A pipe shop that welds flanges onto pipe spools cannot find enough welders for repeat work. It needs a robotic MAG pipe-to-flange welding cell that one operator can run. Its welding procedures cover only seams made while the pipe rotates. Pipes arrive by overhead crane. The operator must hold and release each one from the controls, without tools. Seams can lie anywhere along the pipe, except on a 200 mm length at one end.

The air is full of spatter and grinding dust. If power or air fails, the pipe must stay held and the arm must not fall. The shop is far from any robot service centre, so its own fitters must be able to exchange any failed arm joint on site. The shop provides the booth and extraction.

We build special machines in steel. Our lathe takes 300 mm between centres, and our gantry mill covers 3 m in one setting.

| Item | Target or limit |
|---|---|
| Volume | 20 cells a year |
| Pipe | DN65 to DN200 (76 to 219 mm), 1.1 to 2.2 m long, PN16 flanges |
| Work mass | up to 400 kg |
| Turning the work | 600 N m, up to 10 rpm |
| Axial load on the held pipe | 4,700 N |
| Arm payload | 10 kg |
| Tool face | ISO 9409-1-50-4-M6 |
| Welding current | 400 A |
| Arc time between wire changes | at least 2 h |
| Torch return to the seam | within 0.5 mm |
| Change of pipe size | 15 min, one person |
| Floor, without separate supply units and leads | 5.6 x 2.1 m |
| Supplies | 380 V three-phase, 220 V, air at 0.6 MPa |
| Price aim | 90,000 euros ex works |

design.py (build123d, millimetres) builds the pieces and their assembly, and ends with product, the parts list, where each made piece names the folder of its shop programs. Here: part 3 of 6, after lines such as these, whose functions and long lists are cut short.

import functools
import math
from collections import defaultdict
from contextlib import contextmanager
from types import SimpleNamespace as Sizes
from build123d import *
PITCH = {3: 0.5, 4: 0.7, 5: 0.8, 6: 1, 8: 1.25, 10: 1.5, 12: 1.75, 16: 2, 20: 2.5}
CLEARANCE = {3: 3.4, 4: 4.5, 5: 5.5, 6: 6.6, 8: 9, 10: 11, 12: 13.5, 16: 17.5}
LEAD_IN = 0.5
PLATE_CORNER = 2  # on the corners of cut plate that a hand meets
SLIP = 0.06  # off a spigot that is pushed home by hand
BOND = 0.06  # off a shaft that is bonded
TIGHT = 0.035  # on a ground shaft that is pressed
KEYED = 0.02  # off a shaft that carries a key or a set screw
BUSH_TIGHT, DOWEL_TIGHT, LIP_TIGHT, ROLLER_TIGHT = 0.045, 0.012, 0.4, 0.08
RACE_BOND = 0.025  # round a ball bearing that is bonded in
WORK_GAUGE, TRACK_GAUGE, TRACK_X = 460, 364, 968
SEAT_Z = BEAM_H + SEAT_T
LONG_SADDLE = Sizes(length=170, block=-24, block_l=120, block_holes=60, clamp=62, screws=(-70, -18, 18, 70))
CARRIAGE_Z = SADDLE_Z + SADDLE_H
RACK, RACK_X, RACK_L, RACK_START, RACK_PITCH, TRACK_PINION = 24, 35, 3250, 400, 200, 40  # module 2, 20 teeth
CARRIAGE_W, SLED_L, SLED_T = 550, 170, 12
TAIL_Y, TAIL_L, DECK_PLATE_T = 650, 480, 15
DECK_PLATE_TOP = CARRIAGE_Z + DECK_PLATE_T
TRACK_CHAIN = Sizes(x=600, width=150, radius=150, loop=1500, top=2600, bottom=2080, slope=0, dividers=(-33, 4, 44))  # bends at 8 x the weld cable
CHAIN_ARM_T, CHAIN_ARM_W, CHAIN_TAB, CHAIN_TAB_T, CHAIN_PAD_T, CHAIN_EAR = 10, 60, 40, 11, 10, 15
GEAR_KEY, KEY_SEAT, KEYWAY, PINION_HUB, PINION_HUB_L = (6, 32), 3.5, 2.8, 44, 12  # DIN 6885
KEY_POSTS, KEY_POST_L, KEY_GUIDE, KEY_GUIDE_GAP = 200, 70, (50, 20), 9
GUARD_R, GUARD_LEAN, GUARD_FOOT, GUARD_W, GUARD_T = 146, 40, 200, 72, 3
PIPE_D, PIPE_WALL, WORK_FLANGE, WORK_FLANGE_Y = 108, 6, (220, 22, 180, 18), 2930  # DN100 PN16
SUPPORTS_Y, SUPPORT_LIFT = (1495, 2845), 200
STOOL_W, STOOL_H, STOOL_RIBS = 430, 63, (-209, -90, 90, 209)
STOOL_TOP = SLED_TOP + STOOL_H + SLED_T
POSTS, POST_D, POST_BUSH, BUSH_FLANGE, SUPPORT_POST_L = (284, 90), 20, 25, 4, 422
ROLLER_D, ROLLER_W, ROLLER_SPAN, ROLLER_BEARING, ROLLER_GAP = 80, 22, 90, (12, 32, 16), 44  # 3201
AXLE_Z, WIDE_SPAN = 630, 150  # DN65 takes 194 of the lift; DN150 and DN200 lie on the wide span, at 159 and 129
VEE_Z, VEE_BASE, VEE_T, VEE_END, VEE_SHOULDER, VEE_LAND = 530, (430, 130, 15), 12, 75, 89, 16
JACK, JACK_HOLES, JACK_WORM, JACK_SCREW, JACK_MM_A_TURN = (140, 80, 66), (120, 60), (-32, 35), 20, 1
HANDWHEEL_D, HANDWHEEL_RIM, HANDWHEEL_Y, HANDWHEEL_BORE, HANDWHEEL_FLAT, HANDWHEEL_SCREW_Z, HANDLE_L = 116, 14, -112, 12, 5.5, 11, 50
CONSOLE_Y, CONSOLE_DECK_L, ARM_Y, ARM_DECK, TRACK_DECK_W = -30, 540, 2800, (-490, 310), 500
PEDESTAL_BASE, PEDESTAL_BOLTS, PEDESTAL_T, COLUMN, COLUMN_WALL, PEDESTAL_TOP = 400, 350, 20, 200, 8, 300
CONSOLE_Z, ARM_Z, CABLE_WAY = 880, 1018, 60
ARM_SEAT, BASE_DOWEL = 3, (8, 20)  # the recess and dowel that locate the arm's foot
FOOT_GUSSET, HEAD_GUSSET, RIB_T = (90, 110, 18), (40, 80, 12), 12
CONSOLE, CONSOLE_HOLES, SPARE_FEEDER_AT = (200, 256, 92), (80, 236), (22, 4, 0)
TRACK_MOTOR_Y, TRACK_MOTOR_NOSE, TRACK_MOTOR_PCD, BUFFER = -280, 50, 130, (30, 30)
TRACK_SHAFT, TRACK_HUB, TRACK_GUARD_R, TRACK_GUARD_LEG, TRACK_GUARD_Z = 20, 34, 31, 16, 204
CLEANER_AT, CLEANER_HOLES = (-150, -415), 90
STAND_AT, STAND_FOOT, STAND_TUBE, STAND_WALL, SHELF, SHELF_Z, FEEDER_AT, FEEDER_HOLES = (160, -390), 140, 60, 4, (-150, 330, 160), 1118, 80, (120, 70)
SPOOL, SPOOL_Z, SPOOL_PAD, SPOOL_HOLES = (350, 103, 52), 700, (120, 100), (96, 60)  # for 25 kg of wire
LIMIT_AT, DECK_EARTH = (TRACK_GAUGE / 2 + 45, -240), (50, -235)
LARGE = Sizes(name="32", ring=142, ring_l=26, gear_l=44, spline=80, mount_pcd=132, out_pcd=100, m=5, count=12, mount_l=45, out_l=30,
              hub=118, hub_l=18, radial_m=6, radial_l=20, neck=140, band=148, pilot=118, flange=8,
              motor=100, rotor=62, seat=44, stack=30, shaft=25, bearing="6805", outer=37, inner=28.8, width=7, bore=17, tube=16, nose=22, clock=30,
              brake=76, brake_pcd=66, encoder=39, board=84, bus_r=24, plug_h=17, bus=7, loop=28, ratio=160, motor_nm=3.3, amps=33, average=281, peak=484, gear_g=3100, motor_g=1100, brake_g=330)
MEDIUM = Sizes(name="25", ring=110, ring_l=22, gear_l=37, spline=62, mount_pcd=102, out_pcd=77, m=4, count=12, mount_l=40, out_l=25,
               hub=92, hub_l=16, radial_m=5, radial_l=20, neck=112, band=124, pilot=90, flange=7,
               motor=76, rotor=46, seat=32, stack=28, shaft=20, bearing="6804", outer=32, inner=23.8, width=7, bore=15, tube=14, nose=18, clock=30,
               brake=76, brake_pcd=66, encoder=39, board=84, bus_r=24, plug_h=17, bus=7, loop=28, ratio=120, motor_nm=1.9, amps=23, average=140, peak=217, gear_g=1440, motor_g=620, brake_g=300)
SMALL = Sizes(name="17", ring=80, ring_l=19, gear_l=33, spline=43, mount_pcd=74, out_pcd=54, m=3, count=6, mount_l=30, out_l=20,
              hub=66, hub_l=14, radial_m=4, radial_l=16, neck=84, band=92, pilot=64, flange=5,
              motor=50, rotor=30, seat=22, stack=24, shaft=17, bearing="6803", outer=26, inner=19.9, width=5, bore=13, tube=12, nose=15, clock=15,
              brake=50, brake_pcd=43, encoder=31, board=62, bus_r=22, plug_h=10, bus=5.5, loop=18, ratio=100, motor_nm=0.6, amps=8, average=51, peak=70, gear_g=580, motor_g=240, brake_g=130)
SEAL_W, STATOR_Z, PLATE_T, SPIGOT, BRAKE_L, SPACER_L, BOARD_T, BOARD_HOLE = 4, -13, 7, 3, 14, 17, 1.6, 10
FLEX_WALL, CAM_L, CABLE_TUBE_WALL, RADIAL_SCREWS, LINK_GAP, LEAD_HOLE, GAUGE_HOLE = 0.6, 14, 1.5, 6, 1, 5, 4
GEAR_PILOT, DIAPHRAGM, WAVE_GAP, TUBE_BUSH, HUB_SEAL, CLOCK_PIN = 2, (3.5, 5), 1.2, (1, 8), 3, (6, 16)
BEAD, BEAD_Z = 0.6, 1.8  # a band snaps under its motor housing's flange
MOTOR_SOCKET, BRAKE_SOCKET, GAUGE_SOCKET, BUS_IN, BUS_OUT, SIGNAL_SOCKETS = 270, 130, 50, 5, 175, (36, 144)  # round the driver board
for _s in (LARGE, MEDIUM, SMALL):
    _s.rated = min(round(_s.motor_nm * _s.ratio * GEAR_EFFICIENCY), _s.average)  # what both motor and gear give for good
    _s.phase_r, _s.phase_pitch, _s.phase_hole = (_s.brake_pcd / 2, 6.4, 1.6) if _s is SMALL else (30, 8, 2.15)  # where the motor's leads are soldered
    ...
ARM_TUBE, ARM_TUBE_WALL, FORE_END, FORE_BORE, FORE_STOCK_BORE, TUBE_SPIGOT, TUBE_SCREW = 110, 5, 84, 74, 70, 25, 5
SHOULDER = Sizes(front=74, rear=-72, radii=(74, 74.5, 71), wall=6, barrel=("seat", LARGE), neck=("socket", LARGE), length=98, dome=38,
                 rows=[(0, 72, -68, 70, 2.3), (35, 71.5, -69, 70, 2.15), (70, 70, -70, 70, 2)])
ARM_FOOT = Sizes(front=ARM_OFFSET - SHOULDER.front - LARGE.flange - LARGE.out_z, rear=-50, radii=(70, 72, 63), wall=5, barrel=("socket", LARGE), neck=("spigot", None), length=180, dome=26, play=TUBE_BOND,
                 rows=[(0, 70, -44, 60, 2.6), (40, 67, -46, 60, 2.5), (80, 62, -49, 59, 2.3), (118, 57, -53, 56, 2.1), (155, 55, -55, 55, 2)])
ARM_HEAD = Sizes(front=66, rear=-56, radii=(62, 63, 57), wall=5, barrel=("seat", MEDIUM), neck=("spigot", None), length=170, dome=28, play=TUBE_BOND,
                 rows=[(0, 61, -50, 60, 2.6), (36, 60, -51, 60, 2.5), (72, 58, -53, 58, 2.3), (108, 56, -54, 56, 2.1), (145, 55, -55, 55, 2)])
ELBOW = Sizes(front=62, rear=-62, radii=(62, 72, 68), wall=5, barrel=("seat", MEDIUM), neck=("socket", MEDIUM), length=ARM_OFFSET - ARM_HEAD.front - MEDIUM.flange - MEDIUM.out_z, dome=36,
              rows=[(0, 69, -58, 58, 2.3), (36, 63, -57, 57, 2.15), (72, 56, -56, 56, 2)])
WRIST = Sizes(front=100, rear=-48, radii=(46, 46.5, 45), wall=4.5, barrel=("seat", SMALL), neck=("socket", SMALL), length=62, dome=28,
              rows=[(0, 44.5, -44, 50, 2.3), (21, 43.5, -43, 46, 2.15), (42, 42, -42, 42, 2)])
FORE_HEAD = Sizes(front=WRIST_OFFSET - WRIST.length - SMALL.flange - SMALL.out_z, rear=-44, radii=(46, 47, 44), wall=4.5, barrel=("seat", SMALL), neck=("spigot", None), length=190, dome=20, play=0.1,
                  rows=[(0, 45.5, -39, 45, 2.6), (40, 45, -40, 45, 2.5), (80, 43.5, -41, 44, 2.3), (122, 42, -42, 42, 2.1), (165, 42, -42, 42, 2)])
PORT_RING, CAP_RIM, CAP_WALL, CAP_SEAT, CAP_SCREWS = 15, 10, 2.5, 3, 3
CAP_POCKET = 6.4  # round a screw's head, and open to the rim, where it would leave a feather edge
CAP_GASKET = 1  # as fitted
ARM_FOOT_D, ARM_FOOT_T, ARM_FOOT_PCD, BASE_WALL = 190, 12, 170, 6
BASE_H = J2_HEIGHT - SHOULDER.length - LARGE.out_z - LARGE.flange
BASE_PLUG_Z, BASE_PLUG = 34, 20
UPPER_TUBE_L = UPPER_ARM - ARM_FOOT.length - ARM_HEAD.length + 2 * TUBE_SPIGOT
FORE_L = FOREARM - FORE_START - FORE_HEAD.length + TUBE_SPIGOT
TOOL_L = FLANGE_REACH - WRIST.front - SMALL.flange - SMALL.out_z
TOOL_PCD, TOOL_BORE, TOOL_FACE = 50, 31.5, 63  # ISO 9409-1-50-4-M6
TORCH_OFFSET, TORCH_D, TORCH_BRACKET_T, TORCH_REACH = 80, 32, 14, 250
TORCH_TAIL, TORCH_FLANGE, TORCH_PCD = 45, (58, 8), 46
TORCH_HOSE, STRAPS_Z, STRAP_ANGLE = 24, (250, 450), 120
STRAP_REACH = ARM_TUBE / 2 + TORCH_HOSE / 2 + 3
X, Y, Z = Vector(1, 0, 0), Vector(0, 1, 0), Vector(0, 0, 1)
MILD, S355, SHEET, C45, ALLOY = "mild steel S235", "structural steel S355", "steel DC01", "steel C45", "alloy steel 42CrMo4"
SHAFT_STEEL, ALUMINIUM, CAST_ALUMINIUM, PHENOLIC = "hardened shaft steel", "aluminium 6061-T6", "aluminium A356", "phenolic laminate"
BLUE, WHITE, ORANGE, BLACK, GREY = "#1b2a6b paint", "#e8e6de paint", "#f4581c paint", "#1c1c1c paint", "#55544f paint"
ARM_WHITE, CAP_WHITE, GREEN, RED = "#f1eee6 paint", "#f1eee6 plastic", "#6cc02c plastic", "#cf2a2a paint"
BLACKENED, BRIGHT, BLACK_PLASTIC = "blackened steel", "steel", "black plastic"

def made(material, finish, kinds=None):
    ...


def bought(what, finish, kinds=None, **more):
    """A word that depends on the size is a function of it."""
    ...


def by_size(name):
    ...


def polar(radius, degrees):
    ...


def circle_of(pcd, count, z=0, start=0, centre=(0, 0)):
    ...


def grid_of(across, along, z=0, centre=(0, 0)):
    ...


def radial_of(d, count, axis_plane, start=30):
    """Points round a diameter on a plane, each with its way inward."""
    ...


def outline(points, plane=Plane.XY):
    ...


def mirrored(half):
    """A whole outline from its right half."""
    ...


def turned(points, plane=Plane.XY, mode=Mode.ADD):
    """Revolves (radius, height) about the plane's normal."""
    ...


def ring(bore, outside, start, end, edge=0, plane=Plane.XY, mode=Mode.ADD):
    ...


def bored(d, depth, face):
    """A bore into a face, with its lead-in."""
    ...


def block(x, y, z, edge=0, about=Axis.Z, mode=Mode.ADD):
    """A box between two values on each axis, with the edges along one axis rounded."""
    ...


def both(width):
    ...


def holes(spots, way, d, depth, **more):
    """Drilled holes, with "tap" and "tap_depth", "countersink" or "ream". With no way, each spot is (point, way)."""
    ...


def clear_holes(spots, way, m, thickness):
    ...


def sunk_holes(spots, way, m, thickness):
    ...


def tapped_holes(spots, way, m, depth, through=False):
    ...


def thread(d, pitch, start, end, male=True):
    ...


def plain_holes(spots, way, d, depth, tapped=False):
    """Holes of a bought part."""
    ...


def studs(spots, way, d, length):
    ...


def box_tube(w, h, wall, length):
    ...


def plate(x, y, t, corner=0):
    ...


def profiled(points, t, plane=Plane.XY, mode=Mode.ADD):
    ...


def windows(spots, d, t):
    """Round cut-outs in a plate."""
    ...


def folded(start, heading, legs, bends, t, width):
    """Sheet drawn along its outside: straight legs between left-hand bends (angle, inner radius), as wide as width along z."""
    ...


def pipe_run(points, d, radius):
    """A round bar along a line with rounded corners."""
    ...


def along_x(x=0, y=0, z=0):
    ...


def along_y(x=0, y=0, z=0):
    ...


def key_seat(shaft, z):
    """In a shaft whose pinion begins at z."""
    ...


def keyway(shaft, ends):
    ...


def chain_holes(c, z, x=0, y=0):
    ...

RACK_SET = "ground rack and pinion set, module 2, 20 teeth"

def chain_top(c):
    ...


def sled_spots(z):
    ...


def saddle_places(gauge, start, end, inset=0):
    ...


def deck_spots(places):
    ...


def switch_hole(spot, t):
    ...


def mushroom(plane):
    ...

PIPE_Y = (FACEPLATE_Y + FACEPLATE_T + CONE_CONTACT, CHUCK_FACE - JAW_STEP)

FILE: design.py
@bought("steel pipe DN100, 108 x 6", "#a3623a paint", material=MILD, prop=True, grams=round(15.1 * (PIPE_Y[1] - PIPE_Y[0])))
def make_pipe():
    with BuildPart() as part:
        ring(PIPE_D - 2 * PIPE_WALL, PIPE_D, *PIPE_Y)
    return part.part


@bought("slip-on flange DN100 PN16", "#4a4036 paint", material=MILD, prop=True, grams=4600)
def make_pipe_flange():
    d, t, pcd, hole = WORK_FLANGE
    with BuildPart() as part:
        turned([(PIPE_D / 2, 0), (d / 2, 0, 1), (d / 2, -t, 1), (PIPE_D / 2 + 16, -t), (PIPE_D / 2 + 10, -t - 18), (PIPE_D / 2, -t - 18)])
        plain_holes(circle_of(pcd, 8, 0, 22.5), -Z, hole, t)
    return part.part


# ================================================================ pipe supports
def support_spots(z):
    return [p for p in sled_spots(z) if abs(p.X) > WORK_GAUGE / 2 or abs(p.Y) > SLED_L / 4]


def bush_seats():
    holes(grid_of(*POSTS, SLED_T), -Z, POST_BUSH - 0.5, SLED_T + 2, ream=POST_BUSH)
    windows([(0, 0)], JACK_SCREW + 10, SLED_T)


@made(MILD, WHITE)
def make_support_plate():
    with BuildPart() as part:
        plate(both(CARRIAGE_W + 2), both(SLED_L), SLED_T, 3)
        clear_holes(support_spots(SLED_T), -Z, 6, SLED_T)
        bush_seats()
    return part.part


@made(MILD, WHITE)
def make_support_rib():
    with BuildPart() as part:
        plate(both(SLED_L), (0, STOOL_H), SLED_T)
    return part.part


@made(MILD, WHITE)
def make_support_top():
    with BuildPart() as part:
        plate(both(STOOL_W), both(SLED_L), SLED_T, PLATE_CORNER)
        bush_seats()
        holes([p for p in support_spots(SLED_T) if abs(p.X) < WORK_GAUGE / 2], -Z, 12, SLED_T + 1)  # for the driver
        tapped_holes(grid_of(*JACK_HOLES, SLED_T), -Z, 8, SLED_T, through=True)
    return part.part


@bought(lambda length: f"flanged bronze bush {POST_D} x {POST_BUSH} x {length}", BLACKENED, {"Upper post bush": 16, "Lower post bush": 40}, material="phosphor bronze", grams=lambda length: 12 + 3 * length // 2)
def make_post_bush(length):
    """The lower one still holds 16 of its post at full lift. The bore is sized last: it is reamed in line after the bush is pressed in."""
    bore, outside, end = POST_D / 2 + 0.03, (POST_BUSH + BUSH_TIGHT) / 2, BUSH_FLANGE - length
    with BuildPart() as part:
        turned([(bore, end), (outside, end, LEAD_IN), (outside, 0), (18, 0), (18, BUSH_FLANGE), (bore, BUSH_FLANGE, LEAD_IN)])
    return part.part


@made(SHAFT_STEEL, "chrome", {"Support post": SUPPORT_POST_L, "Key post": KEY_POST_L})
def make_post(length):
    with BuildPart() as part:
        ring(0, POST_D, -length, 0)
        tapped_holes([(0, 0, 0)], -Z, 10, 20)
    return part.part


@made(MILD, BLACK)
def make_vee_base():
    with BuildPart() as part:
        plate(both(VEE_BASE[0]), both(VEE_BASE[1]), VEE_BASE[2], 5)
        clear_holes([*grid_of(*POSTS, VEE_BASE[2]), (0, 0, VEE_BASE[2])], -Z, 10, VEE_BASE[2])
    return part.part


VEE_AXLE = AXLE_Z - VEE_Z - VEE_BASE[2]


@made(MILD, BLACK)
def make_vee_side():
    """The outer pair of holes sets the rollers for DN150 and DN200, which clear the vee's corners by 3.7 and 7.5."""
    half, land, foot = VEE_BASE[0] / 2 - 5, VEE_AXLE + VEE_LAND, WIDE_SPAN / 2 + VEE_LAND
    with BuildPart() as part:
        profiled(mirrored([(half, 0), (half, VEE_END, 8), (half - 40, VEE_END), (half - 54, VEE_SHOULDER), (foot + land - VEE_SHOULDER, VEE_SHOULDER), (foot, land),
                           (ROLLER_SPAN / 2 - VEE_LAND, land), (0, land + VEE_LAND - ROLLER_SPAN / 2)]), VEE_T)
        holes([(x, VEE_AXLE, VEE_T) for span in (ROLLER_SPAN, WIDE_SPAN) for x in both(span)], -Z, 12.2, VEE_T + 1)
    return part.part


@made(PHENOLIC, BLACK_PLASTIC)
def make_roller():
    """It does not conduct, so no weld current passes its bearing or the guide blocks."""
    outer, width = ROLLER_BEARING[1] - ROLLER_TIGHT, ROLLER_BEARING[2]
    with BuildPart() as part:
        turned([(outer / 2, ROLLER_W / 2, LEAD_IN), (ROLLER_D / 2, ROLLER_W / 2, 1.5), (ROLLER_D / 2, -ROLLER_W / 2, 1.5), (outer / 2 - 2, -ROLLER_W / 2, LEAD_IN), (outer / 2 - 2, -width / 2), (outer / 2, -width / 2)])
    return part.part


DOUBLE_ROW = "double-row ball bearing 3201 2RS, 12 x 32 x 16"


@bought(DOUBLE_ROW, BRIGHT, material="bearing steel 100Cr6", grams=20)
def make_roller_inner_ring():
    bore, _, width = ROLLER_BEARING
    with BuildPart() as part:
        turned([(bore / 2, -width / 2), (9.5, -width / 2), (9.5, -3), (11, 0), (9.5, 3), (9.5, width / 2), (bore / 2, width / 2)])
    return part.part


@bought(DOUBLE_ROW, BRIGHT, material="bearing steel 100Cr6", grams=38)
def make_roller_outer_ring():
    _, outer, width = ROLLER_BEARING
    with BuildPart() as part:
        turned([(outer / 2, width / 2, 0.6), (9.55, width / 2), (9.55, 3), (11.05, 0), (9.55, -3), (9.55, -width / 2), (outer / 2, -width / 2, 0.6)])
    return part.part


ROLLER_SPACER_L = (ROLLER_GAP - ROLLER_BEARING[2]) / 2


@made(MILD, "zinc steel")
def make_roller_spacer():
    with BuildPart() as part:
        turned([(6.25, 0), (9, 0, 0.3), (9, ROLLER_SPACER_L, 0.3), (6.25, ROLLER_SPACER_L)])
    return part.part


SCREW_JACK = "worm gearbox screw jack 5 kN, self-locking lead screw Tr20 x 4, 1 mm a turn"
JACK_NECK = VEE_Z - 12 - STOOL_TOP


@bought(SCREW_JACK, GREY, grams=2200)
def make_jack_body():
    with BuildPart() as part:
        plate(both(JACK[0]), both(JACK[1]), 10, 6)
        ring(0, 62, 10, JACK[2], 3)
        ring(0, 32, JACK[2], JACK_NECK, 1)
        studs([(JACK_WORM[0], -JACK[1] / 2, JACK_WORM[1])], Y, 26, JACK[1] - 25)
        studs([(JACK_WORM[0], -16, JACK_WORM[1])], Y, 52, 32)
        plain_holes([(0, 0, 0)], Z, JACK_SCREW + 0.06, JACK_NECK)
        plain_holes([(JACK_WORM[0], -JACK[1] / 2, JACK_WORM[1])], Y, 12.06, JACK[1] - 30)
        plain_holes([(JACK_WORM[0], -10, JACK_WORM[1])], Y, 2 * (-JACK_WORM[0] - JACK_SCREW / 2), 20)
        plain_holes(grid_of(*JACK_HOLES), Z, CLEARANCE[8], 10)
    return part.part


@bought(SCREW_JACK, BRIGHT, grams=900)
def make_jack_screw():
    """The collar on its end keeps it from being wound out."""
    collar = -SUPPORT_LIFT - 1
    with BuildPart() as part:
        turned([(0, collar - 3), (JACK_SCREW / 2 + 4, collar - 3), (JACK_SCREW / 2 + 4, collar), (JACK_SCREW / 2, collar), (JACK_SCREW / 2, JACK_NECK), (25, JACK_NECK), (25, JACK_NECK + 12), (0, JACK_NECK + 12)])
        plain_holes([(0, 0, JACK_NECK + 12)], -Z, 10, 20, tapped=True)
    return part.part


@bought(SCREW_JACK, BRIGHT, grams=250)
def make_jack_worm():
    """With the rim of its wheel, which turns on the lead screw."""
    shaft, rim = (HANDWHEEL_BORE - KEYED) / 2, -JACK_WORM[0] - JACK_SCREW / 2 - 0.5
    with BuildPart() as part:
        turned([(0, HANDWHEEL_Y - 8), (shaft, HANDWHEEL_Y - 8, LEAD_IN), (shaft, -9.9), (rim, -9.9), (rim, 9.9), (0, 9.9)])
        block((HANDWHEEL_FLAT, shaft), both(HANDWHEEL_BORE), (HANDWHEEL_Y + 6, HANDWHEEL_Y + 16), mode=Mode.SUBTRACT)
    return part.part


@bought("three-spoke handwheel 116, bore 12, with revolving handle", "chrome", material="cast iron", grams=550)
def make_handwheel():
    with BuildPart() as part:
        ring(HANDWHEEL_D - 2 * HANDWHEEL_RIM, HANDWHEEL_D, *both(HANDWHEEL_RIM))
        fillet(part.edges().filter_by(GeomType.CIRCLE), 6)
        ring(HANDWHEEL_BORE, 28, -8, 17, 1)
        for angle in (90, 210, 330):
            with Locations(Rot(0, 0, angle)):
                block((10, HANDWHEEL_D / 2 - 7), both(10), both(6))
        studs([polar(HANDWHEEL_D / 2 - 7, 30)], -Z, 10, HANDLE_L)
        plain_holes([(14, 0, HANDWHEEL_SCREW_Z)], -X, 5, 14 - HANDWHEEL_FLAT + 0.5, tapped=True)
    return part.part


# ================================================================ carriages and pedestals on the arm track
CONSOLE_SADDLES = saddle_places(TRACK_GAUGE, *both(CONSOLE_DECK_L))[:2] + [(LONG_SADDLE, TRACK_GAUGE / 2, y) for y in both(CONSOLE_DECK_L - LONG_SADDLE.length)]
ARM_SADDLES = saddle_places(TRACK_GAUGE, *ARM_DECK, 10)
TRACK_MOTOR_AT = (RACK_X + RACK - 2 + TRACK_PINION / 2 - TRACK_GAUGE / 2, TRACK_MOTOR_Y)


def track_deck(ends, saddles):
    plate(both(TRACK_DECK_W), ends, DECK_PLATE_T, 3)
    windows([(0, 0)], CABLE_WAY, DECK_PLATE_T)
    sunk_holes(deck_spots(saddles), -Z, 6, DECK_PLATE_T)
    tapped_holes(grid_of(PEDESTAL_BOLTS, PEDESTAL_BOLTS, DECK_PLATE_T), -Z, 12, DECK_PLATE_T, through=True)


@made(MILD, BLACK)
def make_console_carriage():
    with BuildPart() as part:
        track_deck(both(CONSOLE_DECK_L), CONSOLE_SADDLES)
    return part.part

@made(MILD, BLACK)
def make_arm_carriage():
    t = DECK_PLATE_T
    with BuildPart() as part:
        track_deck(ARM_DECK, ARM_SADDLES)
        windows([TRACK_MOTOR_AT], TRACK_MOTOR_NOSE + 2, t)
        tapped_holes(circle_of(TRACK_MOTOR_PCD, 4, t, 45, TRACK_MOTOR_AT), -Z, 6, t, through=True)
        tapped_holes(grid_of(CLEANER_HOLES, CLEANER_HOLES, t, CLEANER_AT) + grid_of(STAND_FOOT - 30, STAND_FOOT - 30, t, STAND_AT), -Z, 8, t, through=True)
        tapped_holes([(*DECK_EARTH, t)], -Z, 8, t, through=True)
        switch_hole(LIMIT_AT, t)
        tapped_holes([(Vector(0, y, t / 2), way) for y, way in zip(ARM_DECK, (Y, -Y))], None, 8, 16)
    return part.part


TRACK_ARM_X = 14 - TRACK_DECK_W / 2  # where the chain's arm stands on the carriage


@made(MILD, BLACK)
def make_track_chain_arm():
    """Reaches over from the carriage to the chain, which runs beside it under open air."""
    c, corner = TRACK_CHAIN, 2 * CHAIN_ARM_T + 2
    height, chain = chain_top(c) + CHAIN_ARM_T - DECK_PLATE_TOP, c.x - TRACK_X - TRACK_ARM_X
    with BuildPart() as part:
        folded((0, 0), 90, [height - corner, c.width / 2 - chain - corner], [(90, corner - CHAIN_ARM_T)], CHAIN_ARM_T, CHAIN_ARM_W)
        clear_holes(chain_holes(c, CHAIN_ARM_W / 2, chain, height), -Y, 6, CHAIN_ARM_T)
    return part.part


@made(SHEET, BLACK)
def make_track_guard():
    """Hangs round the track pinion, and ends 2 from the rack's teeth."""
    with BuildPart() as part:
        folded((-TRACK_GUARD_LEG, -TRACK_GUARD_R), 0, [TRACK_GUARD_LEG] * 2, [(180, TRACK_GUARD_R - GUARD_T)], GUARD_T, CARRIAGE_Z - TRACK_GUARD_Z)
    return part.part


@made(MILD, WHITE)
def make_pedestal_base():
    with BuildPart() as part:
        plate(both(PEDESTAL_BASE), both(PEDESTAL_BASE), PEDESTAL_T, 6)
        windows([(0, 0)], CABLE_WAY, PEDESTAL_T)
        clear_holes(grid_of(PEDESTAL_BOLTS, PEDESTAL_BOLTS, PEDESTAL_T), -Z, 12, PEDESTAL_T)
    return part.part


def column_length(top):
    return top - DECK_PLATE_TOP - 2 * PEDESTAL_T


@made(MILD, WHITE, {"Console column": CONSOLE_Z, "Arm column": ARM_Z})
def make_column(top):
    with BuildPart() as part:
        box_tube(COLUMN, COLUMN, COLUMN_WALL, column_length(top))
    return part.part


@made(MILD, WHITE, {"Foot gusset": FOOT_GUSSET, "Head gusset": HEAD_GUSSET})
def make_pedestal_gusset(width, height, land):
    with BuildPart() as part:
        profiled([(0, 0), (width, 0), (width, land), (land, height), (0, height)], RIB_T)
    return part.part


@made(MILD, WHITE)
def make_pedestal_top():
    seat = PEDESTAL_T - ARM_SEAT
    with BuildPart() as part:
        ring(LARGE.band - 2 * BASE_WALL, PEDESTAL_TOP, 0, PEDESTAL_T)
        ring(0, ARM_FOOT_D, seat, PEDESTAL_T, mode=Mode.SUBTRACT)
        tapped_holes(circle_of(ARM_FOOT_PCD, 4, seat, 45), -Z, 8, seat, through=True)
        holes([(0, ARM_FOOT_PCD / 2, seat)], -Z, BASE_DOWEL[0] - 0.2, seat + 2, ream=BASE_DOWEL[0])
        clear_holes(grid_of(*CONSOLE_HOLES, PEDESTAL_T), -Z, 6, PEDESTAL_T)
    return part.part


TRACK_SERVO = "servo gearmotor 750 W 220 V 3000 rpm, 80 square, brake, absolute encoder, planetary gearbox 10:1"
TRACK_PINION_Z = SEAT_Z + 1 - DECK_PLATE_TOP


@bought(TRACK_SERVO, BLACK, grams=5800)
def make_track_servo():
    with BuildPart() as part:
        plate(both(110), both(110), 10, 6)
        ring(0, 72, 10, 85)
        block(both(80), both(80), (85, 100), 8)
        block(both(80), both(80), (100, 240), 12)
        ring(0, 66, 240, 265, 3)
        studs([(36, 0, z) for z in (170, 220)], X, 20, 26)  # power and encoder plugs
        ring(0, TRACK_MOTOR_NOSE, TRACK_PINION_Z + RACK + PINION_HUB_L + 3, 0, 1)
        plain_holes([(0, 0, TRACK_PINION_Z)], Z, TRACK_SHAFT + 0.06, 110)
        plain_holes(circle_of(TRACK_MOTOR_PCD, 4, 0, 45), Z, CLEARANCE[6], 10)
    return part.part


@bought(TRACK_SERVO, BRIGHT, grams=300)
def make_track_gear_shaft():
    with BuildPart() as part:
        ring(0, TRACK_SHAFT - KEYED, TRACK_PINION_Z, TRACK_PINION_Z + 109.9, LEAD_IN)
        key_seat(TRACK_SHAFT, TRACK_PINION_Z)
    return part.part


@bought(RACK_SET, BRIGHT, material=C45, grams=170)
def make_track_pinion():
    """Drawn to its pitch circle."""
    bore, pitch, hub, end = TRACK_SHAFT / 2, TRACK_PINION / 2 - 0.1, TRACK_HUB / 2, RACK + PINION_HUB_L
    with BuildPart() as part:
        turned([(bore, 0, LEAD_IN), (pitch, 0, LEAD_IN), (pitch, RACK, LEAD_IN), (hub, RACK), (hub, end, LEAD_IN), (bore, end, LEAD_IN)])
        keyway(TRACK_SHAFT, (0, end))
        plain_holes([(-hub, 0, RACK + PINION_HUB_L / 2)], X, 6, hub - bore + 1, tapped=True)
    return part.part


@bought("rubber buffer 30 x 30 with M8 stud", "black rubber", grams=40)
def make_buffer():
    with BuildPart() as part:
        turned([(0, -12), (4, -12), (4, 0), (BUFFER[0] / 2, 0), (BUFFER[0] / 2 - 3, BUFFER[1], 3), (0, BUFFER[1])])
        thread(8, PITCH[8], (0, 0, 0), (0, 0, -12))
    return part.part


@bought("pneumatic torch cleaning station 24 V with reamer, wire cutter and sprayer", GREY, grams=12000)
def make_torch_cleaner():
    with BuildPart() as part:
        plate(both(CLEANER_HOLES + 30), both(CLEANER_HOLES + 30), 10, 6)
        block(both(50), both(50), (10, 400), 5)
        block(both(130), both(110), (400, 540), 8)
        ring(16, 44, 540, 590, 2, Plane((-30, 0, 0)))  # reamer
        block((15, 55), (-45, -5), (540, 575), 3)  # wire cutter
        studs([(35, 28, 540)], Z, 36, 70)  # spray bottle
        plain_holes(grid_of(CLEANER_HOLES, CLEANER_HOLES), Z, CLEARANCE[8], 10)
    return part.part


@made(MILD, BLACK)
def make_stand_foot():
    with BuildPart() as part:
        plate(both(STAND_FOOT), both(STAND_FOOT), RIB_T, 6)
        windows([(0, 0)], 14, RIB_T)  # vent
        clear_holes(grid_of(STAND_FOOT - 30, STAND_FOOT - 30, RIB_T), -Z, 8, RIB_T)
    return part.part


STAND_L = SHELF_Z - DECK_PLATE_TOP - RIB_T


@made(MILD, BLACK)
def make_stand_post():
    with BuildPart() as part:
        box_tube(STAND_TUBE, STAND_TUBE, STAND_WALL, STAND_L)
    return part.part


@made(MILD, BLACK)
def make_feeder_shelf():
    with BuildPart() as part:
        plate(SHELF[:2], both(SHELF[2]), RIB_T, 12)
        tapped_holes(grid_of(*FEEDER_HOLES, RIB_T, (FEEDER_AT, 0)), -Z, 6, RIB_T, through=True)
    return part.part


@made(MILD, BLACK)
def make_spool_pad():
    with BuildPart() as part:
        plate(both(SPOOL_PAD[0]), both(SPOOL_PAD[1]), RIB_T, 6)
        clear_holes(grid_of(*SPOOL_HOLES, RIB_T), -Z, 8, RIB_T)
    return part.part


SPOOL_UNIT = "insulated spool holder with friction brake and a 25 kg spool, 350 x 103, of 1.2 wire"
SPOOL_BACK = 18


@bought(SPOOL_UNIT, BLACK_PLASTIC, grams=900)
def make_spool_hub():
    front = SPOOL_BACK + SPOOL[1] + 0.2
    with BuildPart() as part:
        plate(both(SPOOL_PAD[0]), both(SPOOL_PAD[1]), SPOOL_BACK - 4, 6)
        turned([(0, 1), (40, 1), (40, SPOOL_BACK - 0.1), (SPOOL[2] / 2 - 0.15, SPOOL_BACK - 0.1), (SPOOL[2] / 2 - 0.15, front), (40, front), (40, front + 14, 3), (0, front + 14)])
        plain_holes(grid_of(*SPOOL_HOLES), Z, 8, SPOOL_BACK - 4, tapped=True)
    return part.part


@bought(SPOOL_UNIT, "copper", grams=25800)
def make_wire_spool():
    """Two hours of arc at up to 23 m/min."""
    with BuildPart() as part:
        ring(SPOOL[2], SPOOL[0], SPOOL_BACK, SPOOL_BACK + SPOOL[1], 1)
        ring(SPOOL[0] - 30, SPOOL[0] + 2, SPOOL_BACK + 6, SPOOL_BACK + SPOOL[1] - 6, mode=Mode.SUBTRACT)
    return part.part


FEEDER = "four-roll robot wire feeder 24 V 80 W with wire straightener, gas valve and coolant couplings"
DRIVE_SCREWS = [Vector(x, 0, 0) for x in both(36)]


@bought(FEEDER, "light grey paint", grams=1500)
def make_feeder_frame():
    with BuildPart() as part:
        plate((-110, 90), both(FEEDER_HOLES[1] + 24), 5, 8)
        block((-110, -102), both(30), (5, 75))
        ring(0, 100, -102, -72, 3, along_x(0, 0, 62))  # straightener
        plain_holes(grid_of(*FEEDER_HOLES), Z, CLEARANCE[6], 5)
        sunk_holes(DRIVE_SCREWS, Z, 5, 5)
    return part.part


@bought(FEEDER, RED, grams=3800)
def make_feeder_drive():
    with BuildPart() as part:
        block((-36, 80), both(48), (5, 115), 8, Axis.Y)
        studs([(x, -24, z) for x in (0, 44) for z in (45, 82)], -Y, 32, 10)
        studs([(22, 0, 115)], Z, 34, 28)
        plain_holes([p + Z * 5 for p in DRIVE_SCREWS], Z, 5, 14, tapped=True)
    return part.part


CONSOLE_UNIT = "operator console 24 V with 7 inch touch screen and two-channel emergency stop"
CONSOLE_FACE = Plane((-CONSOLE[0] / 2 + 27, 0, CONSOLE[2] / 2 + 2), -Y, (-(CONSOLE[2] - 4), 0, 54))


@bought(CONSOLE_UNIT, WHITE, grams=3500)
def make_console():
    depth, width, height = CONSOLE
    with BuildPart() as part:
        profiled([(-depth / 2, 0), (depth / 2, 0), (depth / 2, height, 6), (54 - depth / 2, height), (-depth / 2, 4)], width, Plane.XZ.offset(-width / 2))
        plain_holes(grid_of(*CONSOLE_HOLES), Z, 6, 14, tapped=True)
    return part.part


@bought(CONSOLE_UNIT, "#1f3f93 plastic", grams=200)
def make_console_panel():
    with BuildPart() as part:
        plate(both(CONSOLE[1] - 20), both(88), 2, 4)
        studs([(x, 12, 2) for x in (-84, -64, -44)], Z, 11, 4)
        block((12, 100), (-16, 34), (0, 2), mode=Mode.SUBTRACT)
    return part.part


@bought(CONSOLE_UNIT, BLACK_PLASTIC, grams=30)
def make_console_screen():
    with BuildPart() as part:
        plate((12, 100), (-16, 34), 2.5)
    return part.part


@bought(CONSOLE_UNIT, "#b3261e plastic", grams=40)
def make_console_stop_button():
    """On the end toward the operator"""
    return mushroom(Plane((0, -CONSOLE[1] / 2, CONSOLE[2] / 2), X, -Y))


SPARE_FEEDER = "portable wire feeder 24 V in a tube frame"


@bought(SPARE_FEEDER, WHITE, grams=2000)
def make_spare_feeder_frame():
    with BuildPart() as part:
        plate(both(120), (-130, 70), 6, 8)
        for x in both(100):
            pipe_run([(x, 55, 3), (x, 55, 105), (x, -70, 145), (x, -118, 145), (x, -118, 3)], 10, 22)
        block(both(60), (-105, -55), (6, 95), 10, Axis.X)
        sunk_holes(DRIVE_SCREWS, Z, 5, 6)
    return part.part


@bought(SPARE_FEEDER, GREY, grams=3000)
def make_spare_feeder_drive():
    with BuildPart() as part:
        block(both(60), (-45, 42), (6, 72), 6, Axis.X)
        studs([(-30, y, z) for y in (-22, 18) for z in (24, 54)], -X, 26, 9)
        plain_holes([p + Z * 6 for p in DRIVE_SCREWS], Z, 5, 14, tapped=True)
    return part.part


# ================================================================ units that stand beside the bed
WELDER = "MAG inverter welder 500 A 380 V with water cooler and trolley"
WELDER_W, WELDER_L, WELDER_Z, PALLET_H = 250, 370, (225, 490, 820), 110


def welder_side(inset):
    return [(inset, WELDER_Z[0]), (WELDER_L, WELDER_Z[0]), (WELDER_L, WELDER_Z[2] - inset), (50 + inset, WELDER_Z[2] - inset), (inset, WELDER_Z[2] - 160)]


@bought(WELDER, "#33332f paint", grams=62000)
def make_welder_case():
    with BuildPart() as part:
        profiled(welder_side(30), WELDER_W - 8, Plane.XZ.offset(4 - WELDER_W))
        studs([(30, y, z) for y in (80, 170) for z in (300, 560)], -X, 36, 45)
        for k in range(5):  # louvres
            for y in (45, WELDER_W - 95):
                block((22, 30), (y, y + 50), (360 + 22 * k, 370 + 22 * k))
        panel = Plane((55, WELDER_W / 2, WELDER_Z[2] - 95), -Y, (-130, 0, 50))
        profiled(mirrored([(80, 0, 4), (80, 55, 4)]), 3, panel)  # display
        studs([panel.from_local_coords((x, -32)) for x in both(100)], panel.z_dir, 28, 14)  # knobs
    return part.part


@bought(WELDER, "white plastic", grams=400)
def make_welder_sight_tank():
    with BuildPart() as part:
        block((10, 30), (WELDER_W / 2 - 24, WELDER_W / 2 + 24), (335, 470), 6)
    return part.part


@bought(WELDER, RED, grams=3000)
def make_welder_frame():
    with BuildPart() as part:
        profiled(welder_side(0), WELDER_W, Plane.XZ.offset(-WELDER_W))
        profiled(welder_side(30), WELDER_W, Plane.XZ.offset(-WELDER_W), Mode.SUBTRACT)
        block((0, 90), (30, WELDER_W - 30), (WELDER_Z[0], WELDER_Z[2] - 40), mode=Mode.SUBTRACT)
        for y in (0, WELDER_W - 4):
            block((20, WELDER_L), (y, y + 4), (WELDER_Z[1] - 9, WELDER_Z[1] + 9))
        for z in (WELDER_Z[0] + 9, WELDER_Z[1], WELDER_Z[2] - 175):  # rails across the front
            block((0, 24), (30, WELDER_W - 30), (z - 9, z + 9))
    return part.part


@bought(WELDER, BLACK, grams=18000)
def make_welder_trolley():
    with BuildPart() as part:
        block((-40, 720), (0, WELDER_W), (WELDER_Z[0] - 30, WELDER_Z[0]), 12)
        for x, radius, ys in ((10, 42, (10, WELDER_W - 40)), (660, 95, (-40, WELDER_W))):
            for y in ys:
                ring(0, 2 * radius, y, y + (30 if radius < 50 else 40), 6, along_y(x, 0, PALLET_H + radius))
        for y, way in ((-40, Y), (WELDER_W + 40, -Y)):  # pockets between the spokes
            plain_holes([(660 + p.X, y, PALLET_H + 95 + p.Y) for p in circle_of(84, 5)], way, 36, 12)
        for y in (10, WELDER_W - 40):
            block((-10, 30), (y + 5, y + 25), (PALLET_H + 50, WELDER_Z[0] - 29))
    return part.part


@bought("wooden pallet 900 x 600", "pine", material="pine", prop=True, grams=9000)
def make_pallet():
    with BuildPart() as part:
        block((-90, 810), (-170, 430), (PALLET_H - 20, PALLET_H))
        for x in (-90, 330, 750):
            block((x, x + 60), (-170, 430), (0, PALLET_H - 20))
    return part.part


POWER_PACK = "hydraulic power pack 0.75 kW 220 V, 14 MPa, with relief valve and 4/3 valve"
TANK = (360, 460, 300)


@bought(POWER_PACK, "#2f6fb5 paint", grams=55000)
def make_power_pack_tank():
    with BuildPart() as part:
        plate(both(TANK[0]), both(TANK[1]), TANK[2] - 8, 10)
        block(both(TANK[0] + 16), both(TANK[1] + 16), (TANK[2] - 8, TANK[2]), 12)
        for y, way in ((-TANK[1] / 2, Y), (TANK[1] / 2, -Y)):  # for the lifting hooks
            plain_holes([(x, y, TANK[2] - 55) for x in both(TANK[0] - 70)], way, 28, 20)
    return part.part


@bought(POWER_PACK, BLACK, grams=18000)
def make_power_pack_motor():
    with BuildPart() as part:
        turned([(0, 0), (85, 0), (85, 14), (68, 14), (68, 190), (74, 190), (74, 240, 14), (0, 240)], Plane((10, 60, TANK[2])))
        block((-60, 70), (-200, -60), (TANK[2], TANK[2] + 130), 6)
        block((-20, 30), (-70, 0), (TANK[2] + 20, TANK[2] + 60))
        for x in (0, 45):  # gauges on their stems
            studs([(x, -170, TANK[2] + 130)], Z, 12, 35)
            studs([(x, -160, TANK[2] + 180)], -Y, 40, 22)
    return part.part


@bought(POWER_PACK, WHITE, grams=3000)
def make_power_pack_box():
    with BuildPart() as part:
        block((100, 186), (-190, 10), (TANK[2], TANK[2] + 230), 4)
    return part.part


# ================================================================ arm: links
def neck_section(x, half, bottom, top, fullness):
    points = []
    for k in range(24):
        c, s = polar(1, 90 + 15 * k)
        bulge = (abs(c) ** fullness + abs(s) ** fullness) ** (-1 / fullness)
        points.append(Vector(x, half * c * bulge, (top + bottom) / 2 + (top - bottom) / 2 * s * bulge))
    return Wire([Edge.make_spline(points, periodic=True, parameters=list(range(25)))])


def barrel_body(h, wall=0):
    front, middle, rear = (Vector(r - wall, 0, z) for r, z in zip(h.radii, (h.front, (h.front + h.rear) / 2, h.rear)))
    crown = Edge.make_three_point_arc(front, middle, rear)
    back = Wire.make_polygon([rear, (0, 0, h.rear), (0, 0, h.front), front], close=False)
    return Solid.revolve(Face(Wire([crown, *back.edges()])), 360, Axis.Z).rotate(Axis.Z, 180)


def port_sizes(h):
    """Finished diameters of a housing: front bore, rear bore, the neck's outside."""
    (front_kind, front), (neck_kind, neck) = h.barrel, h.neck
    outside = 2 * h.rows[-1][1]
    fit = neck.hub if neck_kind == "socket" else outside - 2 * ARM_TUBE_WALL
    bore, stock, bore_depth = (front.pilot, 5, PORT_RING) if front_kind == "seat" else (front.hub, 8, front.socket)
    return Sizes(front=bore, front_cast=bore - stock, front_depth=bore_depth, rear=2 * (h.radii[2] - CAP_RIM), outside=outside, fit=fit,
                 cast=fit - (8 if neck_kind == "socket" else 18), depth=neck.socket if neck_kind == "socket" else TUBE_SPIGOT)


def link_skin(h):
    """A housing's outer body: the crowned barrel and the neck that flows out of it."""
    neck = Solid.make_loft([neck_section(*row) for row in h.rows])
    x, radius = h.rows[-1][:2]
    collar = Solid.make_cylinder(radius + 0.3, h.length - x + 1, along_x(x - 1))
    return barrel_body(h).fuse(neck, collar)


def link_room(h):
    """A housing's cored room, open at its three ports."""
    p, w = port_sizes(h), h.wall
    seat = h.barrel[0] == "seat"
    front, rear, far = p.front_cast / 2, p.rear / 2, h.radii[1] + 5
    ring_l = PORT_RING - 3 if seat else h.barrel[1].socket + 3
    waist = Solid.revolve(outline([(0, h.rear - 1), (rear, h.rear - 1), (rear, h.rear + 8), (far, h.rear + 8 + far - rear), (far, h.front - ring_l - far + front),
                                   (front, h.front - ring_l), (front, h.front + 1), (0, h.front + 1)], Plane.XZ), 360, Axis.Z).rotate(Axis.Z, 180)
    longer = Sizes(front=h.front + 1, rear=h.rear - 1, radii=h.radii)
    rows = [(x, half - w, max(bottom + w, h.rear + 11), min(top - w, h.front - ring_l - 2), n) for x, half, bottom, top, n in h.rows[:-1]]
    x, r = h.rows[-1][0], p.cast / 2
    neck = Solid.make_loft([neck_section(*row) for row in [*rows, (x, r + 0.5, -r - 0.5, r + 0.5, 2)]])
    return (barrel_body(longer, w) & waist).fuse(neck, Solid.make_cylinder(r, h.length - x + 2, along_x(x - 1)))


def cap_spots(h, z):
    return circle_of(2 * h.radii[2] - CAP_RIM, CAP_SCREWS, z, 60)


def barrel_screws(h):
    return radial_of(2 * h.radii[0] + 1.6, RADIAL_SCREWS, Plane.XY.offset(h.front - h.barrel[1].socket / 2))


def neck_screws(h, d):
    return radial_of(d, RADIAL_SCREWS, along_x(h.length - port_sizes(h).depth / 2), 0)


def socket_screws(s, d):
    return radial_of(d, RADIAL_SCREWS, Plane.XY.offset(s.socket / 2), 0)


def clock_hole(spot, depth, play=0):
    """For the dowel that gives a link one place on its hub."""
    holes([spot], None, CLOCK_PIN[0] - 0.2, depth, ream=CLOCK_PIN[0] + play)


def barrel_dowel(h):
    s = h.barrel[1]
    return radial_of(2 * h.radii[0] + 1.6, 1, Plane.XY.offset(h.front - s.socket / 2), 90 - s.clock)[0]


def neck_dowel(h):
    return radial_of(port_sizes(h).outside + 0.6, 1, along_x(h.length - h.neck[1].socket / 2), -h.neck[1].clock)[0]


def socket_dowel(s, d, z=0):
    return radial_of(d, 1, Plane.XY.offset(z + s.socket / 2), s.clock)[0]


def tube_screws(d, z):
    return radial_of(d, RADIAL_SCREWS, Plane.XY.offset(z), 0)


def mount_spots(s, z):
    return circle_of(s.mount_pcd, s.count, z, 180 / s.count)


def mount_depth(s):
    return s.mount_l - s.ring_l - s.flange + 1.5 * PITCH[s.m]


def link_housing(h):
    """A sand-cast link housing with its three ports machined."""
    p, (front_kind, s), (neck_kind, hub) = port_sizes(h), h.barrel, h.neck
    end = along_x(h.length)
    with BuildPart() as part:
        add(link_skin(h))
        add(link_room(h), mode=Mode.SUBTRACT)
        bored(p.front, p.front_depth, Plane.XY.offset(h.front))
        if front_kind == "seat":
            tapped_holes(mount_spots(s, h.front), -Z, s.m, mount_depth(s))
        else:
            sunk_holes(barrel_screws(h), None, s.radial_m, h.radii[0] - s.hub / 2 + 1)
            clock_hole(barrel_dowel(h), h.radii[0] - s.hub / 2 + 3)
        if neck_kind == "socket":
            bored(p.fit, p.depth, end)
            sunk_holes(neck_screws(h, p.outside + 0.6), None, hub.radial_m, (p.outside - p.fit) / 2 + 1)
            clock_hole(neck_dowel(h), (p.outside - p.fit) / 2 + 3)
        else:
            r = (p.fit - h.play) / 2
            turned([(r, -p.depth), (r + 10, -p.depth), (r + 10, 0), (r - 0.5, 0), (r, -0.5)], end, Mode.SUBTRACT)
            tapped_holes(neck_screws(h, 2 * r), None, TUBE_SCREW, 10, through=True)
        tapped_holes(cap_spots(h, h.rear), Z, 3, 6)
    return part.part


@made(CAST_ALUMINIUM, ARM_WHITE)
def make_shoulder():
    return link_housing(SHOULDER)


@made(CAST_ALUMINIUM, ARM_WHITE)
def make_arm_foot():
    return link_housing(ARM_FOOT)


@made(CAST_ALUMINIUM, ARM_WHITE)
def make_arm_head():
    return link_housing(ARM_HEAD)


@made(CAST_ALUMINIUM, ARM_WHITE)
def make_elbow():
    return link_housing(ELBOW)


@made(CAST_ALUMINIUM, ARM_WHITE)
def make_forearm_head():
    return link_housing(FORE_HEAD)


@made(CAST_ALUMINIUM, ARM_WHITE)
def make_wrist():
    return link_housing(WRIST)


@made(ALUMINIUM, ARM_WHITE)
def make_arm_base():
    s, body, foot = LARGE, LARGE.band / 2, (ARM_FOOT_D - 0.1) / 2
    with BuildPart() as part:
        turned([(body - BASE_WALL, 0, 1), (foot, 0, LEAD_IN), (foot, ARM_FOOT_T, 2), (body, ARM_FOOT_T, 2), (body, BASE_H, LEAD_IN), (s.pilot / 2, BASE_H, LEAD_IN),
                (s.pilot / 2, BASE_H - 18), (body - BASE_WALL, BASE_H - 27)])
        tapped_holes(mount_spots(s, BASE_H), -Z, s.m, mount_depth(s))
        clear_holes(circle_of(ARM_FOOT_PCD, 4, ARM_FOOT_T, 45), -Z, 8, ARM_FOOT_T)
        holes([(0, ARM_FOOT_PCD / 2, 0)], Z, BASE_DOWEL[0] - 0.2, ARM_FOOT_T + 2, ream=BASE_DOWEL[0] + 0.03)
        holes([(body, 0, BASE_PLUG_Z)], -X, BASE_PLUG - 1.5, 14, tap=BASE_PLUG, tap_depth=11, pitch=1.5)
    return part.part


@made(ALUMINIUM, ARM_WHITE)
def make_upper_arm_tube():
    with BuildPart() as part:
        ring(ARM_TUBE - 2 * ARM_TUBE_WALL, ARM_TUBE, 0, UPPER_TUBE_L)
        for z in (TUBE_SPIGOT / 2, UPPER_TUBE_L - TUBE_SPIGOT / 2):
            sunk_holes(tube_screws(ARM_TUBE, z), None, TUBE_SCREW, ARM_TUBE_WALL)
    return part.part


@made(ALUMINIUM, ARM_WHITE)
def make_forearm():
    s, big, small = MEDIUM, MEDIUM.neck / 2, FORE_END / 2
    with BuildPart() as part:
        turned([(s.hub / 2, 0, LEAD_IN), (big, 0, LEAD_IN), (big, 30), (small + 6, 150), (small, FORE_L - TUBE_SPIGOT - 5), (small, FORE_L, LEAD_IN), (FORE_BORE / 2, FORE_L, LEAD_IN),
                (FORE_BORE / 2, FORE_L - 90), (FORE_STOCK_BORE / 2, FORE_L - 95), (FORE_STOCK_BORE / 2, 120), (s.hub / 2 - 4, 90), (s.hub / 2 - 4, s.socket), (s.hub / 2, s.socket)])
        sunk_holes(socket_screws(s, s.neck), None, s.radial_m, big - s.hub / 2)
        clock_hole(socket_dowel(s, s.neck), big - s.hub / 2 + 2)
        sunk_holes(tube_screws(FORE_END, FORE_L - TUBE_SPIGOT / 2), None, TUBE_SCREW, ARM_TUBE_WALL)
    return part.part


@made(C45, BLACKENED)
def make_tool_flange():
    s = SMALL
    with BuildPart() as part:
        turned([(s.hub / 2, 0, LEAD_IN), (s.neck / 2, 0, LEAD_IN), (s.neck / 2, TOOL_L - 5, 2), (TOOL_FACE / 2, TOOL_L - 5), (TOOL_FACE / 2, TOOL_L, LEAD_IN),
                (TOOL_BORE / 2, TOOL_L, LEAD_IN), (TOOL_BORE / 2, s.socket), (s.hub / 2, s.socket)])
        sunk_holes(socket_screws(s, s.neck), None, s.radial_m, (s.neck - s.hub) / 2)
        clock_hole(socket_dowel(s, s.neck), (s.neck - s.hub) / 2 + 2)
        tapped_holes(circle_of(TOOL_PCD, 4, TOOL_L, 45), -Z, 6, TOOL_L - s.socket, through=True)
        holes([(TOOL_PCD / 2, 0, TOOL_L)], -Z, 5.8, TOOL_L - s.socket + 2, ream=6)
    return part.part


def dome(radius, height):
    """A crown that runs into a tighter shoulder."""
    tight = 0.68 * height
    crown = ((radius - tight) ** 2 + height ** 2 - tight ** 2) / (2 * (height - tight))
    slope = math.atan2(crown - height, radius - tight)
    shoulder = Edge.make_tangent_arc((radius, 0, 0), Z, (radius - tight + tight * math.cos(slope), 0, tight * math.sin(slope)))
    top = Edge.make_tangent_arc(shoulder @ 1, shoulder % 1, (0, 0, height))
    return Solid.revolve(Face(Wire([shoulder, top, Edge.make_line((0, 0, height), (0, 0, 0)), Edge.make_line((0, 0, 0), (radius, 0, 0))])), 360, Axis.Z)


@made("PA12", CAP_WHITE, {"Shoulder cap": SHOULDER, "Arm foot cap": ARM_FOOT, "Arm head cap": ARM_HEAD, "Elbow cap": ELBOW, "Forearm cap": FORE_HEAD, "Wrist cap": WRIST})
def make_cap(h):
    radius, spots = h.radii[2], cap_spots(h, 0)
    with BuildPart() as room:
        add(dome(radius - CAP_WALL - 0.5, h.dome - CAP_WALL))
        ring(2 * (radius - CAP_RIM), 2 * radius, 0, CAP_SEAT, mode=Mode.SUBTRACT)
        plain_holes(spots, Z, 11, h.dome)
    with BuildPart() as part:
        add(dome(radius, h.dome))
        add(room.part, mode=Mode.SUBTRACT)
        plain_holes(spots, Z, CLEARANCE[3], CAP_SEAT)
        with BuildSketch(Plane.XY.offset(CAP_SEAT)):
            with Locations(*(Pos(p) * Rot(0, 0, math.degrees(math.atan2(p.Y, p.X))) for p in spots)):
                SlotCenterPoint((CAP_RIM / 2, 0), (0, 0), CAP_POCKET)
        extrude(amount=h.dome, mode=Mode.SUBTRACT)
    return part.part


@bought(lambda h: f"flat gasket {2 * (h.radii[2] - CAP_RIM):g} x {2 * h.radii[2]:g} with three holes, closed-cell NBR foam 2 thick", "black rubber",
        {"Shoulder gasket": SHOULDER, "Arm foot gasket": ARM_FOOT, "Arm head gasket": ARM_HEAD, "Elbow gasket": ELBOW, "Forearm gasket": FORE_HEAD, "Wrist gasket": WRIST},
        material="rubber NBR", grams=1)
def make_cap_gasket(h):
    """Drawn as its cap presses it."""
    with BuildPart() as part:
        ring(2 * (h.radii[2] - CAP_RIM), 2 * h.radii[2], 0, CAP_GASKET)
        plain_holes(cap_spots(h, 0), Z, CLEARANCE[3], CAP_GASKET)
    return part.part


def band(s):
    """The ring that hides a gear's outer race and its screws. It is thin enough to be levered off its bead again."""
    end, inside = s.gear_l + s.flange, s.rim + 0.2
    with BuildPart() as part:
        turned([(inside, 0), (s.band / 2, 0), (s.band / 2, end - 10), (s.neck / 2 + 1, end), (s.hub / 2 + 1.5, end), (s.hub / 2 + 1.5, end - 2.5),
                (s.neck / 2 - 2, end - 2.5), (inside, end - 9), (inside, BEAD_Z), (s.rim - BEAD, BEAD_Z), (s.rim - BEAD, BEAD_Z - 0.6)])
    return part.part


@made("PA12", CAP_WHITE, by_size("Joint band"))
def make_joint_band(s):
    return band(s)


@made("PA12", GREEN, {"Green band 25": MEDIUM, "Green band 17": SMALL})
def make_green_band(s):
    return band(s)


@made(ALUMINIUM, "black anodised aluminium")
def make_torch_bracket():
    with BuildPart() as part:
        with BuildSketch():
            with Locations((TORCH_OFFSET / 2, 0)):
                SlotCenterToCenter(TORCH_OFFSET, TOOL_FACE)
        extrude(amount=TORCH_BRACKET_T)
        windows([(TORCH_OFFSET, 0)], TORCH_D, TORCH_BRACKET_T)
        clear_holes(circle_of(TOOL_PCD, 4, TORCH_BRACKET_T, 45), -Z, 6, TORCH_BRACKET_T)
        holes([(TOOL_PCD / 2, 0, TORCH_BRACKET_T)], -Z, 6.1, TORCH_BRACKET_T + 1)
        tapped_holes(torch_spots(TORCH_BRACKET_T, TORCH_OFFSET), -Z, 5, TORCH_BRACKET_T, through=True)
    return part.part


def torch_spots(z, x=0):
    return circle_of(TORCH_PCD, 3, z, 0, (x, 0))


TORCH = "water-cooled robotic MAG torch 500 A with mounting flange and shock sensor"


@bought(TORCH, BLACK_PLASTIC, grams=900)
def make_torch_body():
    """The bracket's bore centres it and its metal flange seats it, so a new torch has the old one's tool point."""
    r, flange, face = TORCH_D / 2 - 0.02, TORCH_FLANGE[0] / 2, TORCH_BRACKET_T + TORCH_FLANGE[1]
    with BuildPart() as part:
        turned([(0, -TORCH_TAIL), (TORCH_HOSE / 2 + 1, -TORCH_TAIL), (r, 20 - TORCH_TAIL), (r, TORCH_BRACKET_T), (flange, TORCH_BRACKET_T), (flange, face, 1), (r, face), (r, 85), (r - 5, 100), (0, 100)])
        plain_holes(torch_spots(TORCH_BRACKET_T), Z, CLEARANCE[5], TORCH_FLANGE[1])
    return part.part


@bought(TORCH, "copper", grams=230)
def make_torch_neck():
    with BuildPart() as part:
        turned([(0, 100), (9, 100), (9, 125), (7, 128), (7, TORCH_REACH - 85), (11, TORCH_REACH - 80), (11, TORCH_REACH - 35), (8, TORCH_REACH - 12), (0.6, TORCH_REACH - 12), (0.6, TORCH_REACH), (0, TORCH_REACH)])
    return part.part


@bought(f"hose clip for a {ARM_TUBE} tube and a {TORCH_HOSE} hose", BLACK_PLASTIC, material="PA6", grams=6)
def make_hose_clip():
    with BuildPart() as part:
        ring(ARM_TUBE, ARM_TUBE + 3, -3, 3)
        ring(TORCH_HOSE + 0.6, TORCH_HOSE + 5, -3, 3, plane=Plane((STRAP_REACH, 0, 0)))
    return part.part


@bought("keyed M20 x 1.5 panel plug, 48 V 25 A, earth, CAN and 12 V backup", "nickel", grams=70)
def make_base_plug():
    with BuildPart() as part:
        turned([(0, -9), (BASE_PLUG / 2, -9), (BASE_PLUG / 2, 0), (14, 0), (14, 6), (12, 6), (12, 34, 2), (0, 34)])
        thread(BASE_PLUG, 1.5, (0, 0, 0), (0, 0, -9))
    return part.part


# ================================================================ arm: joint modules
def brake_spots(s, z):
    return circle_of(s.brake_pcd, 3, z, 30)


def board_holes(s):
    """The brake's screws, seen from the rear."""
    return [Vector(p.X, -p.Y) for p in brake_spots(s, 0)]


def lead_spot(s, z):
    return [Vector(*polar(s.brake_pcd / 2, -MOTOR_SOCKET), z)]


def gauge_spot(s, z):
    return [Vector(*polar(s.end_pcd / 2, -GAUGE_SOCKET), z)]

@made(ALUMINIUM, "aluminium", by_size("Motor housing"))
def make_motor_housing(s):
    pilot, spigot, race = (s.pilot - SLIP) / 2, s.race - SLIP / 2, (s.outer + RACE_BOND) / 2
    with BuildPart() as part:
        turned([(s.shaft / 2 + 1, GEAR_PILOT), (spigot, GEAR_PILOT, LEAD_IN), (spigot, 0), (s.rim, 0, 1), (s.rim, BEAD_Z + 0.2 - s.flange), (s.rim - BEAD - 0.2, BEAD_Z + 0.2 - s.flange),
                (s.rim - BEAD - 0.2, -s.flange), (pilot, -s.flange), (pilot, s.rear, LEAD_IN),
                (s.motor / 2, s.rear, LEAD_IN), (s.motor / 2, STATOR_Z), (s.motor / 2 - 3, STATOR_Z), (s.motor / 2 - 3, STATOR_Z + 1), (race, STATOR_Z + 1, LEAD_IN),
                (race, -SEAL_W), (race - 1.5, -SEAL_W, 0.3), (race - 1.5, 0), (s.shaft / 2 + 1, 0)])
        clear_holes(mount_spots(s, 0), -Z, s.m, s.flange)
        tapped_holes(circle_of(s.end_pcd, 4, s.rear, 15), Z, 3, 6)
        for z, way in ((GEAR_PILOT, -Z), (s.rear, Z)):
            holes(gauge_spot(s, z), way, GAUGE_HOLE, 1 + (GEAR_PILOT - s.rear) / 2)
    return part.part


@made(ALUMINIUM, "aluminium", by_size("End plate"))
def make_end_plate(s):
    spigot, race, front = (s.motor - SLIP) / 2, (s.outer + RACE_BOND) / 2, s.rear + SPIGOT
    with BuildPart() as part:
        turned([(race, front, LEAD_IN), (spigot, front, LEAD_IN), (spigot, s.rear), (s.pilot / 2 - 0.3, s.rear), (s.pilot / 2 - 0.3, s.brake_z, LEAD_IN), (race - 1.5, s.brake_z, 0.3),
                (race - 1.5, front - s.width - WAVE_GAP), (race, front - s.width - WAVE_GAP)])
        clear_holes(circle_of(s.end_pcd, 4, s.brake_z, 15), Z, 3, PLATE_T)
        tapped_holes(brake_spots(s, s.brake_z), Z, 3, PLATE_T + SPIGOT, through=True)
        holes(lead_spot(s, s.brake_z), Z, LEAD_HOLE, PLATE_T + SPIGOT + 1)
        holes(gauge_spot(s, s.brake_z), Z, GAUGE_HOLE, PLATE_T + 1)
    return part.part


@made(ALLOY, BRIGHT, by_size("Rotor shaft"))
def make_rotor_shaft(s):
    journal, end, seat, back = s.shaft / 2 + 0.005, (s.shaft - 1 + TIGHT) / 2, (s.seat - BOND) / 2, s.rear + SPIGOT
    front, shoulder, tip, bush = -SEAL_W - s.width, s.shaft / 2 + 1.4, s.gear_l + 3, s.tube / 2 + TUBE_BUSH[0]
    with BuildPart() as part:
        turned([(s.bore / 2, tip), (s.nose / 2, tip, 0.3), (s.nose / 2, s.gear_l - 2), (end, s.gear_l - 3),
                (end, s.gear_l - 3 - CAM_L), (journal, s.gear_l - 4 - CAM_L), (journal, front), (shoulder, front),
                (shoulder, STATOR_Z + 0.5), (seat + 2, STATOR_Z + 0.5), (seat + 2, STATOR_Z - 2), (seat, STATOR_Z - 2), (seat, back + 1.5, LEAD_IN), (shoulder, back + 1.5),
                (shoulder, back), (journal, back), (journal, s.brake_z - 1), (end, s.brake_z - 2), (end, s.shaft_end, 0.3),
                (bush, s.shaft_end, 0.2), (bush, s.shaft_end + TUBE_BUSH[1]), (s.bore / 2, s.shaft_end + TUBE_BUSH[1])])
    return part.part


def hub_spots(s, z):
    """Grade 10.9; by friction they hold 990, 520 and 120 N m, more than the brakes give (800, 345 and 90)."""
    return circle_of(s.out_pcd, s.count, z, 180 / s.count)


@made(ALUMINIUM, "aluminium", by_size("Output hub"))
def make_output_hub(s):
    bore, rim, spigot, face = s.tube / 2 + 0.05, (s.hub - SLIP) / 2, s.spline / 2 + 0.5 - SLIP / 2, s.gear_l + s.hub_l
    seal, floor = s.nose / 2 + HUB_SEAL, s.gear_l - 2 + SEAL_W
    with BuildPart() as part:
        turned([(seal, s.gear_l - 2, LEAD_IN), (spigot, s.gear_l - 2, LEAD_IN), (spigot, s.gear_l), (rim, s.gear_l, LEAD_IN), (rim, face, LEAD_IN), (bore, face, LEAD_IN),
                (bore, floor + 2, LEAD_IN), (seal - 2, floor + 2), (seal - 2, floor), (seal, floor)])
        sunk_holes(hub_spots(s, face), -Z, s.radial_m, s.hub_l)
        tapped_holes(radial_of(2 * rim, RADIAL_SCREWS, Plane.XY.offset(s.out_z + s.socket / 2), 0), None, s.radial_m, 2 * s.radial_m + 2)
        clock_hole(socket_dowel(s, 2 * rim, s.out_z), 9, 0.03)
    return part.part


@made(ALUMINIUM, "aluminium", by_size("Cable tube"))
def make_cable_tube(s):
    with BuildPart() as part:
        ring(s.tube - 2 * CABLE_TUBE_WALL, s.tube, s.shaft_end - 4, s.gear_l + s.hub_l)
    return part.part


def gear_name(s):
    return f"strain wave reducer size {s.name}, {s.ratio}:1, hat type with crossed roller bearing, lip seal, O-rings on both mounting faces and torque gauge"
